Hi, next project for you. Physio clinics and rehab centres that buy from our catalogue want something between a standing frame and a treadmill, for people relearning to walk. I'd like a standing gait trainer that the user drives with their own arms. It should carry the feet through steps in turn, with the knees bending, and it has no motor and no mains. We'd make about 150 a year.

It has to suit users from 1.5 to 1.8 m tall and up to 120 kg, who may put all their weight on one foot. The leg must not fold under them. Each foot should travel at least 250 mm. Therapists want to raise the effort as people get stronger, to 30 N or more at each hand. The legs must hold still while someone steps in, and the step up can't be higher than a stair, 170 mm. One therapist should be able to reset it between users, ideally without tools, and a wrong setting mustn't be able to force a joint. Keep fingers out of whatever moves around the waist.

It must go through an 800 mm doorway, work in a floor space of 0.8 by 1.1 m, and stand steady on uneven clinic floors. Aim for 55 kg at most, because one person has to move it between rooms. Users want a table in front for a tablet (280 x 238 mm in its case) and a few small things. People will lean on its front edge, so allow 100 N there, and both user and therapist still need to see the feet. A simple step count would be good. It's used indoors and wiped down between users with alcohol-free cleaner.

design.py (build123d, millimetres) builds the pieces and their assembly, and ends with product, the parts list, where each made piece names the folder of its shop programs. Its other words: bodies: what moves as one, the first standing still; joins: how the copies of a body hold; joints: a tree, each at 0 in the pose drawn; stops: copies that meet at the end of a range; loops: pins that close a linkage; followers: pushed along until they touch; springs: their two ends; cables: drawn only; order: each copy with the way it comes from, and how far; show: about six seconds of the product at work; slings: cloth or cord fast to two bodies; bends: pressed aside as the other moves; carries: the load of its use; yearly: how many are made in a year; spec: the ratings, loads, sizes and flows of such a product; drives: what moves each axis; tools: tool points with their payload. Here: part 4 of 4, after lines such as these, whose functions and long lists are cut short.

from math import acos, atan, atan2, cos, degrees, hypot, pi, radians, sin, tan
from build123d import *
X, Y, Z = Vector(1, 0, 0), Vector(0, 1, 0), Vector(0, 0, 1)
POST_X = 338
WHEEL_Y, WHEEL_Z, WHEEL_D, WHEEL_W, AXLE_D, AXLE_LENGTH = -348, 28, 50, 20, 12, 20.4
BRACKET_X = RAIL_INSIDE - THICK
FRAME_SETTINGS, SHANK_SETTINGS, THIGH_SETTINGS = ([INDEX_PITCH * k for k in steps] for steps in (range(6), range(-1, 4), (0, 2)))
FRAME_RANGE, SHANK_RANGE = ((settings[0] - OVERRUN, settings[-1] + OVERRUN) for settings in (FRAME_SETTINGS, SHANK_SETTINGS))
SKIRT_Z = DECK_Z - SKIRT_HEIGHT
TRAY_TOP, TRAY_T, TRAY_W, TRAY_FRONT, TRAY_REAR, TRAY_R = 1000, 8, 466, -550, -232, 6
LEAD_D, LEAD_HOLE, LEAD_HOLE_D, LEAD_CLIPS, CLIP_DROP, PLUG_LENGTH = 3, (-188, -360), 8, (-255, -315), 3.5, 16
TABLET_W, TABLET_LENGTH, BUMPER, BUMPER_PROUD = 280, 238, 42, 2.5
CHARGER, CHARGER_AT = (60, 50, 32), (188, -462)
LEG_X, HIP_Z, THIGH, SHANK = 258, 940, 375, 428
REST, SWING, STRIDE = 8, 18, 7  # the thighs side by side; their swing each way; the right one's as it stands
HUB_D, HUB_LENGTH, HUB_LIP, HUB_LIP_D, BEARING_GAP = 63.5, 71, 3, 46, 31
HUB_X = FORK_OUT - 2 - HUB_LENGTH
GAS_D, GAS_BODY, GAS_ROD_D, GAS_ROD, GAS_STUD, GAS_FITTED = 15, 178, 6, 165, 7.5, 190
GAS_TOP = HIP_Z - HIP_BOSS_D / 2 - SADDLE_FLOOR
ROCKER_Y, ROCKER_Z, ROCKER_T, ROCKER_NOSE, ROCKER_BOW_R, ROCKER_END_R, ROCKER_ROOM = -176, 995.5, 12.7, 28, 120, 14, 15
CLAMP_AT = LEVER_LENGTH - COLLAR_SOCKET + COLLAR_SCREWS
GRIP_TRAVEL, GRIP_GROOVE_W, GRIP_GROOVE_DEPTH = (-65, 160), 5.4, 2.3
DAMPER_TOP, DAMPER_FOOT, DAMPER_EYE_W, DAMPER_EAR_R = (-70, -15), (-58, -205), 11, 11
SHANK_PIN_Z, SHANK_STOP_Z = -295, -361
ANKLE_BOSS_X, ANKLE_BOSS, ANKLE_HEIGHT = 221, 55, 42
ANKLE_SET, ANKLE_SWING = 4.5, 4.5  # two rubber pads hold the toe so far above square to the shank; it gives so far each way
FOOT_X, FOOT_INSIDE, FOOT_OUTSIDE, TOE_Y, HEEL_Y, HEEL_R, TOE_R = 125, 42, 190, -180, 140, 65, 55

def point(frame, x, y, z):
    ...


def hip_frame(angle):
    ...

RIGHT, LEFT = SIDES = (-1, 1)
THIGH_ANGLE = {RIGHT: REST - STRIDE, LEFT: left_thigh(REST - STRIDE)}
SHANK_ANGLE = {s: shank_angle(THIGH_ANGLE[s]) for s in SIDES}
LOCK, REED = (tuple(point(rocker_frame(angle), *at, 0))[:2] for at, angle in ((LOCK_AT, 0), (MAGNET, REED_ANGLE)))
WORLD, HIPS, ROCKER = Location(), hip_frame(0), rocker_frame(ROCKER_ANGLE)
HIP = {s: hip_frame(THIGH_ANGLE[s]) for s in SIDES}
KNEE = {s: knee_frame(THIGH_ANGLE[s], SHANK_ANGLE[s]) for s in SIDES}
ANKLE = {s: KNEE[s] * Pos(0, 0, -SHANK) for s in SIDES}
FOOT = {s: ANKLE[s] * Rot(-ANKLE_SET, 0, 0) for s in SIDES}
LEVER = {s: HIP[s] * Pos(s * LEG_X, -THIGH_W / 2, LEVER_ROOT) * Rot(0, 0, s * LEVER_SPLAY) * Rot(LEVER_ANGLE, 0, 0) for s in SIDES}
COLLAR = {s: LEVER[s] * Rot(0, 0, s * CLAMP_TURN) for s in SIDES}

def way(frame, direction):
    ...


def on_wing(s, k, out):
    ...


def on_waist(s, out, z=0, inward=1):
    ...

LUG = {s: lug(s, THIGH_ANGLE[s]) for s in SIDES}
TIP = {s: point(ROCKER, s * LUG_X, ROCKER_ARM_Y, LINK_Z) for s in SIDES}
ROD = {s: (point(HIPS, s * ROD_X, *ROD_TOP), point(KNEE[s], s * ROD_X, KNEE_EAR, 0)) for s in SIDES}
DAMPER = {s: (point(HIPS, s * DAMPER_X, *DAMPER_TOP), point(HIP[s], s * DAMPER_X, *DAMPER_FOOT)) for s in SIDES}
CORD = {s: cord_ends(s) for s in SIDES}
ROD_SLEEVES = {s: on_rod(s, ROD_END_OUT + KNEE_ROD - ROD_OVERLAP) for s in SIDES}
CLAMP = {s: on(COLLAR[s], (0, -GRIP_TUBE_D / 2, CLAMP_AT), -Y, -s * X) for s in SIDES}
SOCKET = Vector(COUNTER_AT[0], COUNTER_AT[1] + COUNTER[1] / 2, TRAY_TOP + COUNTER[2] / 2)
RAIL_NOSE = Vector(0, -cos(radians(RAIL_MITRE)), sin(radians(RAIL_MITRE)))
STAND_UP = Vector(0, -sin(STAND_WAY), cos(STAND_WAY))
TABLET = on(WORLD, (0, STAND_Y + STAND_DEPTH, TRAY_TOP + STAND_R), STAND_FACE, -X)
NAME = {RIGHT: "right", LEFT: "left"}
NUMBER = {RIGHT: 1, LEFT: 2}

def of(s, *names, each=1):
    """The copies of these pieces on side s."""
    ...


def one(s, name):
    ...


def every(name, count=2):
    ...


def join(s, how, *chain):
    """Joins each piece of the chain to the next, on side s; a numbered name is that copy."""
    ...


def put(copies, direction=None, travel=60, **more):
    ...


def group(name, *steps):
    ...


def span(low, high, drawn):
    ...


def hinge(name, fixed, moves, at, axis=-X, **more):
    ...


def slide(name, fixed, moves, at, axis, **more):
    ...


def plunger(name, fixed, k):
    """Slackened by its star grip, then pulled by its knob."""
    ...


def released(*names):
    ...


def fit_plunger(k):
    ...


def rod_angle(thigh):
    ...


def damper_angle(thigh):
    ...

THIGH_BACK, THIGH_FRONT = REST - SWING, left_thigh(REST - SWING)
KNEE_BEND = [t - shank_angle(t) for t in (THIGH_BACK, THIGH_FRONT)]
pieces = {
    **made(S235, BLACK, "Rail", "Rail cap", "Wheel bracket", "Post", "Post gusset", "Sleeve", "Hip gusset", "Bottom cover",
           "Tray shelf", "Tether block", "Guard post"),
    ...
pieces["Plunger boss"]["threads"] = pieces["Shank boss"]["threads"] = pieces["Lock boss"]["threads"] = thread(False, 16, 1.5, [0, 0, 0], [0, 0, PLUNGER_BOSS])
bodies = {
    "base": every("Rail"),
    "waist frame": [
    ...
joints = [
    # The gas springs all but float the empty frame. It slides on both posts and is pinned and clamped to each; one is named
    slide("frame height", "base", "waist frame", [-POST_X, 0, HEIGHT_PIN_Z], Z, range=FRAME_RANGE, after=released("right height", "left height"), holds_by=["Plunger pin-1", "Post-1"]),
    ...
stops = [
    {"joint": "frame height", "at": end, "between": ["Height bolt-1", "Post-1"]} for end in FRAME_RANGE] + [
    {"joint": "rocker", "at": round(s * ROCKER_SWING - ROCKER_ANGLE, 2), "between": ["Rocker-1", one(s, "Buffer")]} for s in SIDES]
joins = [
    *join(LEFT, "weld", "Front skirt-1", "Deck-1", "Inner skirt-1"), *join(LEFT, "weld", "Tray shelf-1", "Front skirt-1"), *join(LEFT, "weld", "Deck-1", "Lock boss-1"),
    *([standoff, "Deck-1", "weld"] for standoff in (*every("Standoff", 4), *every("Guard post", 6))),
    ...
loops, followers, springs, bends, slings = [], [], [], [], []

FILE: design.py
for s in SIDES:
    n, k = NAME[s], NUMBER[s]
    thigh, shank, foot = f"{n} thigh", f"{n} shank", f"{n} foot"
    bodies |= {
        f"{n} wheel": of(s, "Wheel"),
        f"{n} gas spring": of(s, "Gas spring", "Spring saddle"),
        f"{n} height clamp": of(s, "Plunger"),
        f"{n} height pin": of(s, "Plunger pin"),
        thigh: [*of(s, "Hub", "Outer spacer", "Circlip", "Thigh tube", "Thigh gusset", "Knee boss", "Lever tube", "Lever strut", "Lever collar", "Lever eye", "Grip stop screw", "Lug ball", "Lug bolt", "Lug nut",
                    "Lug end washer", "Damper foot screw", "Damper nut", "Knee slider", "Knee stop"),
                *of(s, "Bearing outer ring", "Hub lug", "Lug shim", "Knee bush", "Thigh washer", "Thigh screw", each=2)],
        f"{n} clamp": of(s, "Clamp handle"),
        f"{n} grip": of(s, "Grip tube", "Grip ring", "Foam grip", "Grip cap"),
        f"{n} link": of(s, "Link female end", "Link male end", "Link nut"),
        f"{n} damper": of(s, "Damper"),
        f"{n} damper rod": of(s, "Damper rod"),
        f"{n} knee rod": [*of(s, "Knee rod", "Rod sleeve"), *of(s, "Knee rod end", "Knee rod nut", "Rod screw", each=2)],
        shank: [*of(s, "Shank tube", "Outer cheek", "Inner cheek", "Shank boss", "Stop boss", "Cuff lug", "Knee pin", "Knee washer", "Knee screw", "Slider stop screw",
                    "Ear spacer", "Ear shim", "Ear head washer", "Ear bolt", "Ear washer", "Ear nut", "Cuff arm", "Cuff shell", "Shin pad", "Calf strap"),
                *of(s, "Head plate", "Cuff bolt", "Cuff nut", "Clinch nut", "Cuff screw", "Strap washer", "Strap rivet", each=2), f"Knee rod ball-{2 * k}"],
        f"{n} shank clamp": [f"Plunger-{k + 2}"],
        f"{n} shank pin": [f"Plunger pin-{k + 2}"],
        f"{n} slider": [*of(s, "Slider", "Ankle boss", "Ankle stop"), *of(s, "Ankle bush", each=2)],
        foot: [*of(s, "Footplate", "Foot block", "Heel rim", "Heel tab", "Toe eye", "Tread", "Tread screw", "Ankle pin", "Ankle screw"), *of(s, "Heel screw", "Ankle pad", each=2), f"Tether screw-{2 * k}"],
    }
    ankle_range = (-ANKLE_SWING, ANKLE_SWING)
    joints += [
        hinge(f"{n} wheel", "base", f"{n} wheel", [s * (BRACKET_X - AXLE_LENGTH / 2), WHEEL_Y, WHEEL_Z]),
        slide(f"{n} gas spring", "base", f"{n} gas spring", [s * POST_X, 0, GAS_TOP - GAS_BODY], Z, range=FRAME_RANGE),  # its gas keeps the saddle against the hip boss
        *plunger(f"{n} height", "waist frame", k),
        hinge(f"{n} hip", "waist frame", thigh, [s * (HUB_X + HUB_LENGTH / 2), 0, HIP_Z], range=span(THIGH_BACK, THIGH_FRONT, THIGH_ANGLE[s]), holds_by="hand"),
        hinge(f"{n} knee", thigh, shank, point(KNEE[s], s * LEG_X, 0, 0), X, range=span(*KNEE_BEND, THIGH_ANGLE[s] - SHANK_ANGLE[s]), holds_by="hand"),
        *plunger(f"{n} shank", shank, k + 2),
        slide(f"{n} shank length", shank, f"{n} slider", point(KNEE[s], s * LEG_X, 0, SHANK_PIN_Z), way(KNEE[s], -Z), range=SHANK_RANGE,
              after={**released("right height", "left height"), "frame height": FRAME_SETTINGS[-1], **released(shank)}, holds_by=[f"Plunger pin-{k + 2}", one(s, "Slider")]),
        hinge(f"{n} ankle", f"{n} slider", foot, point(ANKLE[s], s * (ANKLE_BOSS_X + ANKLE_BOSS / 2), 0, 0), range=ankle_range, holds_by="load"),
        {"name": f"{n} clamp", "type": "screw", "on": thigh, "moves": f"{n} clamp", "at": CLAMP[s].position, "axis": way(CLAMP[s], Z), "pitch": 1.25, "range": [0, 2160], "comes_out": True},
        slide(f"{n} grip height", thigh, f"{n} grip", point(LEVER[s], 0, 0, CLAMP_AT), way(LEVER[s], Z), range=GRIP_TRAVEL, after={f"{n} clamp": 180}, holds_by=of(s, "Clamp handle", "Grip tube")),
        {"name": f"{n} link", "type": "ball", "on": "rocker", "moves": f"{n} link", "at": TIP[s], "axis": (LUG[s] - TIP[s]).normalized(), "range": {"tilt": [-13, 13], "lean": [-13, 13], "turn": [-5, 5]}},
        hinge(f"{n} knee rod", "waist frame", f"{n} knee rod", ROD[s][0], range=span(*map(rod_angle, (THIGH_BACK, THIGH_FRONT)), rod_angle(THIGH_ANGLE[s]))),  # a ball at each end
        hinge(f"{n} damper", "waist frame", f"{n} damper", DAMPER[s][0], range=span(*map(damper_angle, (THIGH_BACK, THIGH_FRONT)), damper_angle(THIGH_ANGLE[s]))),
        slide(f"{n} damper stroke", f"{n} damper", f"{n} damper rod", (DAMPER[s][0] + DAMPER[s][1]) / 2, (DAMPER[s][1] - DAMPER[s][0]).normalized(),
              range=span(*((point(HIPS, 0, *DAMPER_TOP) - point(hip_frame(t), 0, *DAMPER_FOOT)).length for t in (THIGH_FRONT, THIGH_BACK)), (DAMPER[s][1] - DAMPER[s][0]).length)),
    ]
    loops += [
        {"between": [f"{n} link", thigh], "type": "ball", "at": LUG[s], "axis": X},
        {"between": [f"{n} knee rod", shank], "at": ROD[s][1], "axis": X},
        {"between": [f"{n} damper rod", thigh], "at": DAMPER[s][1], "axis": X},
    ]
    stops += [
        *({"joint": f"{n} shank length", "at": end, "between": of(s, "Slider stop screw", "Slider")} for end in SHANK_RANGE),
        *({"joint": f"{n} grip height", "at": end, "between": of(s, "Grip stop screw", "Grip tube")} for end in GRIP_TRAVEL),
        *({"joint": f"{n} ankle", "at": end, "between": of(s, "Ankle stop", "Footplate")} for end in ankle_range),
    ]
    bends += [[pad, one(s, "Ankle stop")] for pad in of(s, "Ankle pad", each=2)]
    followers.append({"joint": f"{n} gas spring", "between": of(s, "Spring saddle", "Hip boss"), "toward": 1})
    slings.append([f"{n.title()} tether-1", "base", foot])
    # The cord helps the pads to keep the toe up.
    springs.append({"copy": f"{n.title()} toe cord-1", "from": [foot, CORD[s][0]], "to": [thigh, CORD[s][1]]})
    joins += [  # welds are MAG, or TIG on the stainless shank and round the crush tubes
        *join(s, "weld", "Cross tube-1", "Rail", "Cross tube-2"), *join(s, "weld", "Rail cap", "Rail"),
        *([tube, one(s, "Rail"), "weld"] for tube in of(s, "Bracket crush tube", "Post crush tube", each=2)),
        *join(s, "press", "Tube plug", "Rail"),  # its ribs stand 0.5 over the bore and fold as it is driven in; drawn plain
        *([nut, one(s, "Rail"), "crimp"] for nut in of(s, "Rivet nut", each=2)),
        *join(s, "weld", "Spring seat", "Post", "Post foot", "Post gusset", "Post"), *join(s, "weld", "Tether block", "Post"), *join(s, "rests", "Spring shoe", "Spring seat"),
        *join(s, "weld", "Plunger boss", "Sleeve", "Deck-1", "Side plate", "Sleeve", "Hip boss", "Anchor plate", "Deck-1"), *join(s, "weld", "Sleeve", "Hip gusset", "Anchor plate"),
        *join(s, "weld", "Sleeve", "Front skirt-1", "Side plate", "Inner skirt-1"), *join(s, "weld", "Hip boss", "Side plate"), *join(s, "weld", "Sleeve boss", "Sleeve"), *join(s, "weld", "Anchor stay", "Deck-1"),
        *join(s, "weld", "Rocker jaw", "Rocker-1"),
        *join(s, "weld", "Buffer block", "Deck-1"), *join(s, "glue", "Buffer", "Buffer block"), *join(s, "press", "Rocker bush", "Rocker boss-1"),
        *([f"{n.title()} tether-1", screw, "linked"] for screw in of(s, "Tether screw", each=2)),
        *join(s, "weld", "Knee slider", "Knee boss", "Knee stop"),
        *join(s, "weld", "Hub", "Thigh tube"), *join(s, "weld", "Thigh tube", "Lever tube", "Lever strut", "Thigh tube"), *join(s, "weld", "Lever collar", "Lever tube", "Lever eye"),
        *join(s, "weld", "Hub", "Thigh gusset", "Thigh tube"),
        *([ear, one(s, "Hub"), "weld"] for ear in of(s, "Hub lug", each=2)),
        *([outer, one(s, "Hub"), "press"] for outer in of(s, "Bearing outer ring", each=2)), *join(s, "snap", "Circlip", "Hub"),  # seat N7, between lip and circlip
        *([inner, one(s, "Hip shaft"), "press"] for inner in of(s, "Bearing inner ring", each=2)),  # a close sliding fit; the hip screw clamps rings and spacer end to end
        *([part, one(s, f"{pivot} boss"), "press"] for pivot in ("Knee", "Ankle") for part in of(s, f"{pivot} bush", each=2)),  # seats H7; the bushes are sold oversize
        *join(s, "press", "Foam grip", "Grip tube"), *join(s, "glue", "Grip ring", "Grip tube", "Grip cap"),
        *([plate, part, "weld"] for plate in of(s, "Head plate", each=2) for part in of(s, "Shank tube", "Outer cheek", "Inner cheek")),
        *join(s, "weld", "Shank boss", "Shank tube", "Stop boss"), *join(s, "weld", "Cuff lug", "Shank tube"),
        *([nut, one(s, "Cuff shell"), "press"] for nut in of(s, "Clinch nut", each=2)), *join(s, "glue", "Shin pad", "Cuff shell"),
        *join(s, "weld", "Slider", "Ankle boss", "Ankle stop"),
        *join(s, "weld", "Foot block", "Footplate", "Toe eye"), *join(s, "weld", "Heel rim", "Heel tab"),
        *([part, one(s, "Footplate"), "glue"] for part in (one(s, "Tread"), *of(s, "Ankle pad", each=2))),
    ]


def rail_group(s):
    return group(f"{NAME[s]} rail", put(one(s, "Rail")), put(of(s, "Post crush tube", each=2), Z), put(of(s, "Bracket crush tube", each=2), s * X), put(one(s, "Rail cap"), RAIL_NOSE))


def post_steps(s):
    n, out = NAME[s], s * X
    return [
        put(of(s, "Rivet nut", each=2), -Z, 25), put(one(s, "Tube plug"), Y, 25),
        *(step for foot, nut in zip(of(s, "Levelling foot", each=2), of(s, "Foot nut", each=2))
          for step in (group(foot.lower(), put(foot), put(nut, Z, 35)), put(f"@{foot.lower()}", -Z, 35))),
        put(one(s, "Wheel bracket"), -out), put(of(s, "Bracket bolt", each=2), -out),
        *(put(of(s, name, each=2), out) for name in ("Bracket washer", "Bracket nut")),
        put(of(s, "Wheel", "Wheel sleeve"), -out), put(one(s, "Wheel washer"), -out), put(one(s, "Wheel screw"), -out),
        group(f"{n} post", put(one(s, "Post foot")), put(one(s, "Post"), Z), put(one(s, "Post gusset"), Z - Y), put(one(s, "Spring seat"), out), put(one(s, "Tether block"), Y)),
        put(f"@{n} post", Z), put(of(s, "Post bolt", each=2), Z, 80), put(of(s, "Post washer", each=2), -Z, 16), put(of(s, "Post nut", each=2), -Z, 14),
        group(f"{n} gas spring", put(of(s, "Gas spring", "Gas spring rod")), put(one(s, "Spring shoe"), -Z, 20), put(one(s, "Spring saddle"), Z, 20)), put(f"@{n} gas spring", Z, 240),
    ]


def arm_steps(s):
    out = s * X
    return [
        group(f"{NAME[s]} sleeve", put(one(s, "Sleeve")), put(one(s, "Plunger boss"), Y), put(one(s, "Sleeve boss"), -Y), put(one(s, "Hip boss"), out, 100), put(one(s, "Side plate"), out),
              put(one(s, "Anchor plate"), -out), put(one(s, "Hip gusset"), -Y)),
        put(f"@{NAME[s]} sleeve", -Z), put(one(s, "Anchor stay"), -Z),
    ]


def thigh_group(s):
    n, out, down, lever = NAME[s], s * X, way(HIP[s], -Z), way(LEVER[s], Z)
    link, bearings = (TIP[s] - LUG[s]).normalized(), list(zip(of(s, "Bearing inner ring", each=2), of(s, "Bearing outer ring", each=2)))
    return group(
        f"{n} thigh", put(one(s, "Hub")), put(one(s, "Thigh tube"), down), put(one(s, "Thigh gusset"), down - out), put(of(s, "Hub lug", each=2), -down),
        put(one(s, "Lever strut"), way(HIP[s], -Y)), put(one(s, "Lever tube"), way(HIP[s], -Y)), put(one(s, "Lever collar"), lever), put(one(s, "Lever eye"), way(LEVER[s], -Y)),
        put(list(bearings[1]), -out, 75), put(one(s, "Outer spacer"), -out), put(one(s, "Inner spacer"), -out), put(list(bearings[0]), -out), put(one(s, "Circlip"), -out, 15),
        group(f"{n} knee", put(one(s, "Knee slider")), put(one(s, "Knee boss"), down), put(one(s, "Knee stop"), down),
              *(put(part, k * out, 30) for part, k in zip(of(s, "Knee bush", each=2), (1, -1)))),
        put(f"@{n} knee", down, 140), *(put(of(s, name, each=2), out, 20) for name in ("Thigh washer", "Thigh screw")),
        group(f"{n} link", put(of(s, "Link male end", "Rocker ball")), put(one(s, "Link nut"), -link, 30), put(of(s, "Link female end", "Lug ball"), -link, 30)),
        put(f"@{n} link", -Y), put(of(s, "Lug shim", each=2), Z), put(one(s, "Lug bolt"), -out), put(one(s, "Lug end washer"), out, 20), put(one(s, "Lug nut"), out, 20))


def shank_group(s):
    n, out, down, front, up = NAME[s], s * X, way(KNEE[s], -Z), way(KNEE[s], -Y), way(FOOT[s], Z)
    return group(
        f"{n} shank", put(one(s, "Shank tube")), *(put(plate, k * front) for plate, k in zip(of(s, "Head plate", each=2), (1, -1))),
        put(one(s, "Outer cheek"), out), put(one(s, "Inner cheek"), -out), put(one(s, "Cuff lug"), -out), put(of(s, "Shank boss", "Stop boss"), -front),
        group(f"{n} slider", put(one(s, "Ankle boss")), put(one(s, "Slider"), -down), put(one(s, "Ankle stop"), -out),
              *(put(part, k * out, 20) for part, k in zip(of(s, "Ankle bush", each=2), (1, -1)))),
        put(f"@{n} slider", down, 260), put(one(s, "Slider stop screw"), -front, 20), fit_plunger(NUMBER[s] + 2),
        group(f"{n} heel", put(one(s, "Heel rim")), put(one(s, "Heel tab"), way(FOOT[s], Y))),
        group(f"{n} foot", put(one(s, "Footplate")), put(of(s, "Foot block", "Toe eye"), up), put([one(s, "Tread"), *of(s, "Ankle pad", each=2)], up), put(one(s, "Tread screw"), up),
              put(f"@{n} heel", up), put(of(s, "Heel screw", each=2), up)),
        put(f"@{n} foot", -out), put(one(s, "Ankle pin"), out, 90), put(one(s, "Ankle screw"), -out, 25),
        put(one(s, "Cuff arm"), -out), put(of(s, "Cuff bolt", each=2), out), put(of(s, "Cuff nut", each=2), -out, 20),
        group(f"{n} cuff", put(one(s, "Cuff shell")), put(of(s, "Clinch nut", each=2), -front, 15), put(one(s, "Calf strap"), -front),
              *(put(part, way(on_wing(s, k, 0), Z), 15) for name in ("Strap washer", "Strap rivet") for part, k in zip(of(s, name, each=2), SIDES)),
              put(one(s, "Shin pad"), path=[-front * 25, -down * 130])),
        put(f"@{n} cuff", -front), put(of(s, "Cuff screw", each=2), front, 20))


def leg_steps(s):
    """The leg is built on the bench and lifted in behind its place; the link enters the rocker's fork, and the hub goes outward onto its boss."""
    n, out, lever = NAME[s], s * X, way(LEVER[s], Z)
    run, ends = (ROD[s][1] - ROD[s][0]).normalized(), list(zip(of(s, "Knee rod end", each=2), of(s, "Knee rod ball", each=2), of(s, "Knee rod nut", each=2), (-1, 1)))
    return [
        thigh_group(s), shank_group(s),
        *(group(end.lower(), put([end, ball]), put(nut, -k * run, 30)) for end, ball, nut, k in ends),
        group(f"{n} knee rod", put(one(s, "Knee rod")), put(one(s, "Rod sleeve"), run, 105), put(of(s, "Rod screw", each=2), way(ROD_SLEEVES[s], X), 20),
              *(put(f"@{end.lower()}", k * run, 30) for end, _, _, k in ends)),
        group(f"{n} leg", put(f"@{n} thigh"), put(f"@{n} shank", way(KNEE[s], -Z)), put(one(s, "Knee pin"), out, 70), put(one(s, "Knee washer"), -out), put(one(s, "Knee screw"), -out)),
        put(f"@{n} leg", path=[-out * 4, Y * 25.2, -Z * 21.5, -Y * 5 - Z * 10.5, -Y * 96 - Z * 9, -Y * 360]),
        put(one(s, "Hip shaft"), -out, 115), put(one(s, "Hip screw"), out, 75), put(one(s, "Link screw"), path=[-Z * 55, -out * 140, -Y * 480]),
        put(one(s, "Front guard"), path=[-Y * 55, -Z * 20, -out * 140, -Y * 480]), put(of(s, "Front guard screw", each=3), -Z, 15),
        put(one(s, "Rear guard"), path=[Y * 6, -Z * 90, Y * 300]), put(of(s, "Rear guard screw", each=2), -Z, 15),
        put(f"@{n} knee rod", Y, 80), put(of(s, "Anchor shim", each=2), Y), put(one(s, "Anchor bolt"), -out), put(one(s, "Anchor washer"), out, 18), put(one(s, "Anchor nut"), out, 18),
        put(of(s, "Ear spacer", "Ear shim"), Y), put(one(s, "Ear head washer"), -out), put(one(s, "Ear bolt"), -out, 80), *(put(part, path=[out * 15, Y * 120]) for part in of(s, "Ear washer", "Ear nut")),
        put(of(s, "Damper", "Damper rod"), path=[Y * 10 - Z * 28, out * 28, (out - Y) * 60]), put(one(s, "Damper top screw"), -out), put(one(s, "Damper top nut"), out, 15),
        put(one(s, "Damper foot screw"), out, 28), put(one(s, "Damper nut"), -out, 20),
        group(f"{n} grip", put(one(s, "Grip tube")), put(one(s, "Grip ring"), lever, 220), put(one(s, "Foam grip"), lever, 200), put(one(s, "Grip cap"), lever, 20)),
        put(f"@{n} grip", lever, 290), put(one(s, "Grip stop screw"), way(COLLAR[s], X), 15), put(one(s, "Clamp handle"), way(CLAMP[s], Z), 15),
        put(f"{n.title()} toe cord-1", in_place="tied"),
        put(f"{n.title()} tether-1", in_place="threaded"), *(put(screw, k * out, 16) for screw, k in zip(of(s, "Tether screw", each=2), (-1, 1))),
    ]


order = [
    rail_group(RIGHT), rail_group(LEFT), put("@right rail"), put(every("Cross tube"), X), put("@left rail", X),
    *post_steps(RIGHT), *post_steps(LEFT),
    group("waist frame", put("Deck-1"), put([*every("Standoff", 4), *every("Guard post", 6)], -Z), put(every("Buffer block"), -Z), put("Lock boss-1", Z), *arm_steps(RIGHT), *arm_steps(LEFT),
          put("Front skirt-1", -Y), put("Inner skirt-1", Y), put("Tray shelf-1", -Y), put(every("Buffer"), -Z), put("Rocker pin-1", -Z), put("Deck washer-1", Z), put("Deck screw-1", Z),
          group("rocker", put("Rocker boss-1"), put("Rocker-1", Z), put(every("Rocker jaw"), -Z), put("Rocker bush-1", Z, 20), put("Rocker bush-2", -Z, 20), put("Magnet-1", -Z)), put("@rocker", -Z),
          group("cover", put("Bottom cover-1"), put(every("Cover nut", 4), Z, 15), put("Reed switch-1", -Z), put("Reed nut-1", Z, 35), put("Reed nut-2", -Z, 20)), put("@cover", -Z),
          put(every("Cover screw", 4), -Z), put("Rocker washer-1", -Z), put("Rocker screw-1", -Z), put(["Lock plunger-1", "Lock pin-1"], Z, 45)),
    put("@waist frame", Z, 290), put(every("Height bolt"), -Y, 20), fit_plunger(1), fit_plunger(2),
    put("Belly pad-1", Y), group("belt", put("Pelvic belt-1"), put(every("Belt bar"), Z)), put("@belt", Y),
    *(put(of(s, name, each=2), way(on_waist(s, 0), Z), 30) for s in SIDES for name in ("Belt washer", "Belt screw")),
    *(put(nut, path=[way(on_waist(s, 0), -Z) * 16, -Z * 70, Y * 200]) for s in SIDES for nut in of(s, "Belt nut", each=2)),
    *leg_steps(RIGHT), *leg_steps(LEFT),
    put("Tray-1", Z), put("Tray lip-1", Z), put("Tray strip-1", Z), put(every("Tray screw", 4), Z), put("Grommet-1", Z, 15), put(every("Lead clip"), -Z, 15),
    put(["Step counter-1", "Tablet stand-1", "Card box-1", "Power bank-1"], Z), put("Lead plug-1", Y, 20), put("Tablet-1", STAND_UP),
]

# The legs have no motor: the only supply is the step counter's two AAA cells (3 V, under 1 mA).
# Its input is the reed switch under the rocker, by a two-core lead. The second lead charges the user's tablet (5 V, 2 A).
TABLET_PORT, LOOP_X = point(TABLET, -TABLET_W / 2, 110, 0), 200
cables = [
    {"d": LEAD_D, "finish": "white rubber", "through": [
        ["waist frame", [*REED, ROCKER_Z - 47], -Z], ["waist frame", [REED[0] - 4, REED[1] - 25, SKIRT_Z - 35], -Y],
        *(["waist frame", [LEAD_HOLE[0], y + k * 8, TRAY_TOP - TRAY_T - CLIP_DROP], -Y] for y in LEAD_CLIPS for k in (1, -1)),
        ["waist frame", [LEAD_HOLE[0], LEAD_HOLE[1] + 14, TRAY_TOP - TRAY_T - 16], -Y], ["waist frame", [*LEAD_HOLE, TRAY_TOP - TRAY_T - 2], Z], ["waist frame", [*LEAD_HOLE, TRAY_TOP + 2], Z],
        ["waist frame", [LEAD_HOLE[0], LEAD_HOLE[1] - 13, TRAY_TOP + 15], -Y], ["waist frame", SOCKET + Y * PLUG_LENGTH, -Y]]},
    {"d": LEAD_D, "finish": "grey rubber", "through": [
        ["waist frame", TABLET_PORT, X], ["waist frame", [TRAY_W / 2 - 30, -340, TRAY_TOP + 45], [0.5, 0.6, -0.6]], ["waist frame", [TRAY_W / 2 + 5, -300, TRAY_TOP - 20], -Z],
        ["waist frame", [LOOP_X, -335, 500], -Z], ["waist frame", [LOOP_X, -362, 450], -Y], ["waist frame", [LOOP_X, -390, 500], Z],
        ["waist frame", [TRAY_W / 2 + 5, -330, TRAY_TOP - 10], Z], ["waist frame", [TRAY_W / 2 - 20, -360, TRAY_TOP + 18], [-0.6, -0.8, 0]],
        ["waist frame", [CHARGER_AT[0], CHARGER_AT[1] + CHARGER[1] / 2, TRAY_TOP + 14], -Y]]},
]

STEP_FORWARD, STEP_BACK = STRIDE + SWING - 1, STRIDE - SWING + 1
product = {
    "name": "Standing gait trainer",
    "yearly": 150,
    "pieces": pieces,
    "bodies": bodies,
    "joins": joins,
    "joints": joints,
    "drives": [],
    "tools": [{"on": one(s, "Footplate"), "at": point(FOOT[s], s * FOOT_X, 0, -ANKLE_HEIGHT), "payload_kg": 60} for s in SIDES],  # half the user each
    "stops": stops,
    "loops": loops,
    "followers": followers,
    "springs": springs,
    "bends": bends,
    "slings": slings,
    "cables": cables,
    "order": order,
    "show": [
        {"move": {"right hip": STEP_FORWARD, "right ankle": 3, "left ankle": -3}, "seconds": 1.3},
        {"move": {"right hip": STEP_BACK, "right ankle": -3, "left ankle": 3}, "seconds": 1.5},
        {"move": {"right hip": STEP_FORWARD, "right ankle": 3, "left ankle": -3}, "seconds": 1.5},
        {"move": {"right hip": STEP_BACK, "right ankle": -3, "left ankle": 3}, "seconds": 1.5},
        {"move": {"right hip": 0, "right ankle": 0, "left ankle": 0}, "seconds": 0.8},
    ],
    "carries": [{"on": every("Tread"), "newtons": 1200}],  # a user of 120 kg
    "spec": {
        "grams": 55000,
        "loads": [{"on": one(s, "Footplate"), "newtons": 1200, "way": -Z, "at": point(FOOT[s], s * FOOT_X, 0, -ANKLE_HEIGHT)} for s in SIDES],
    },
}
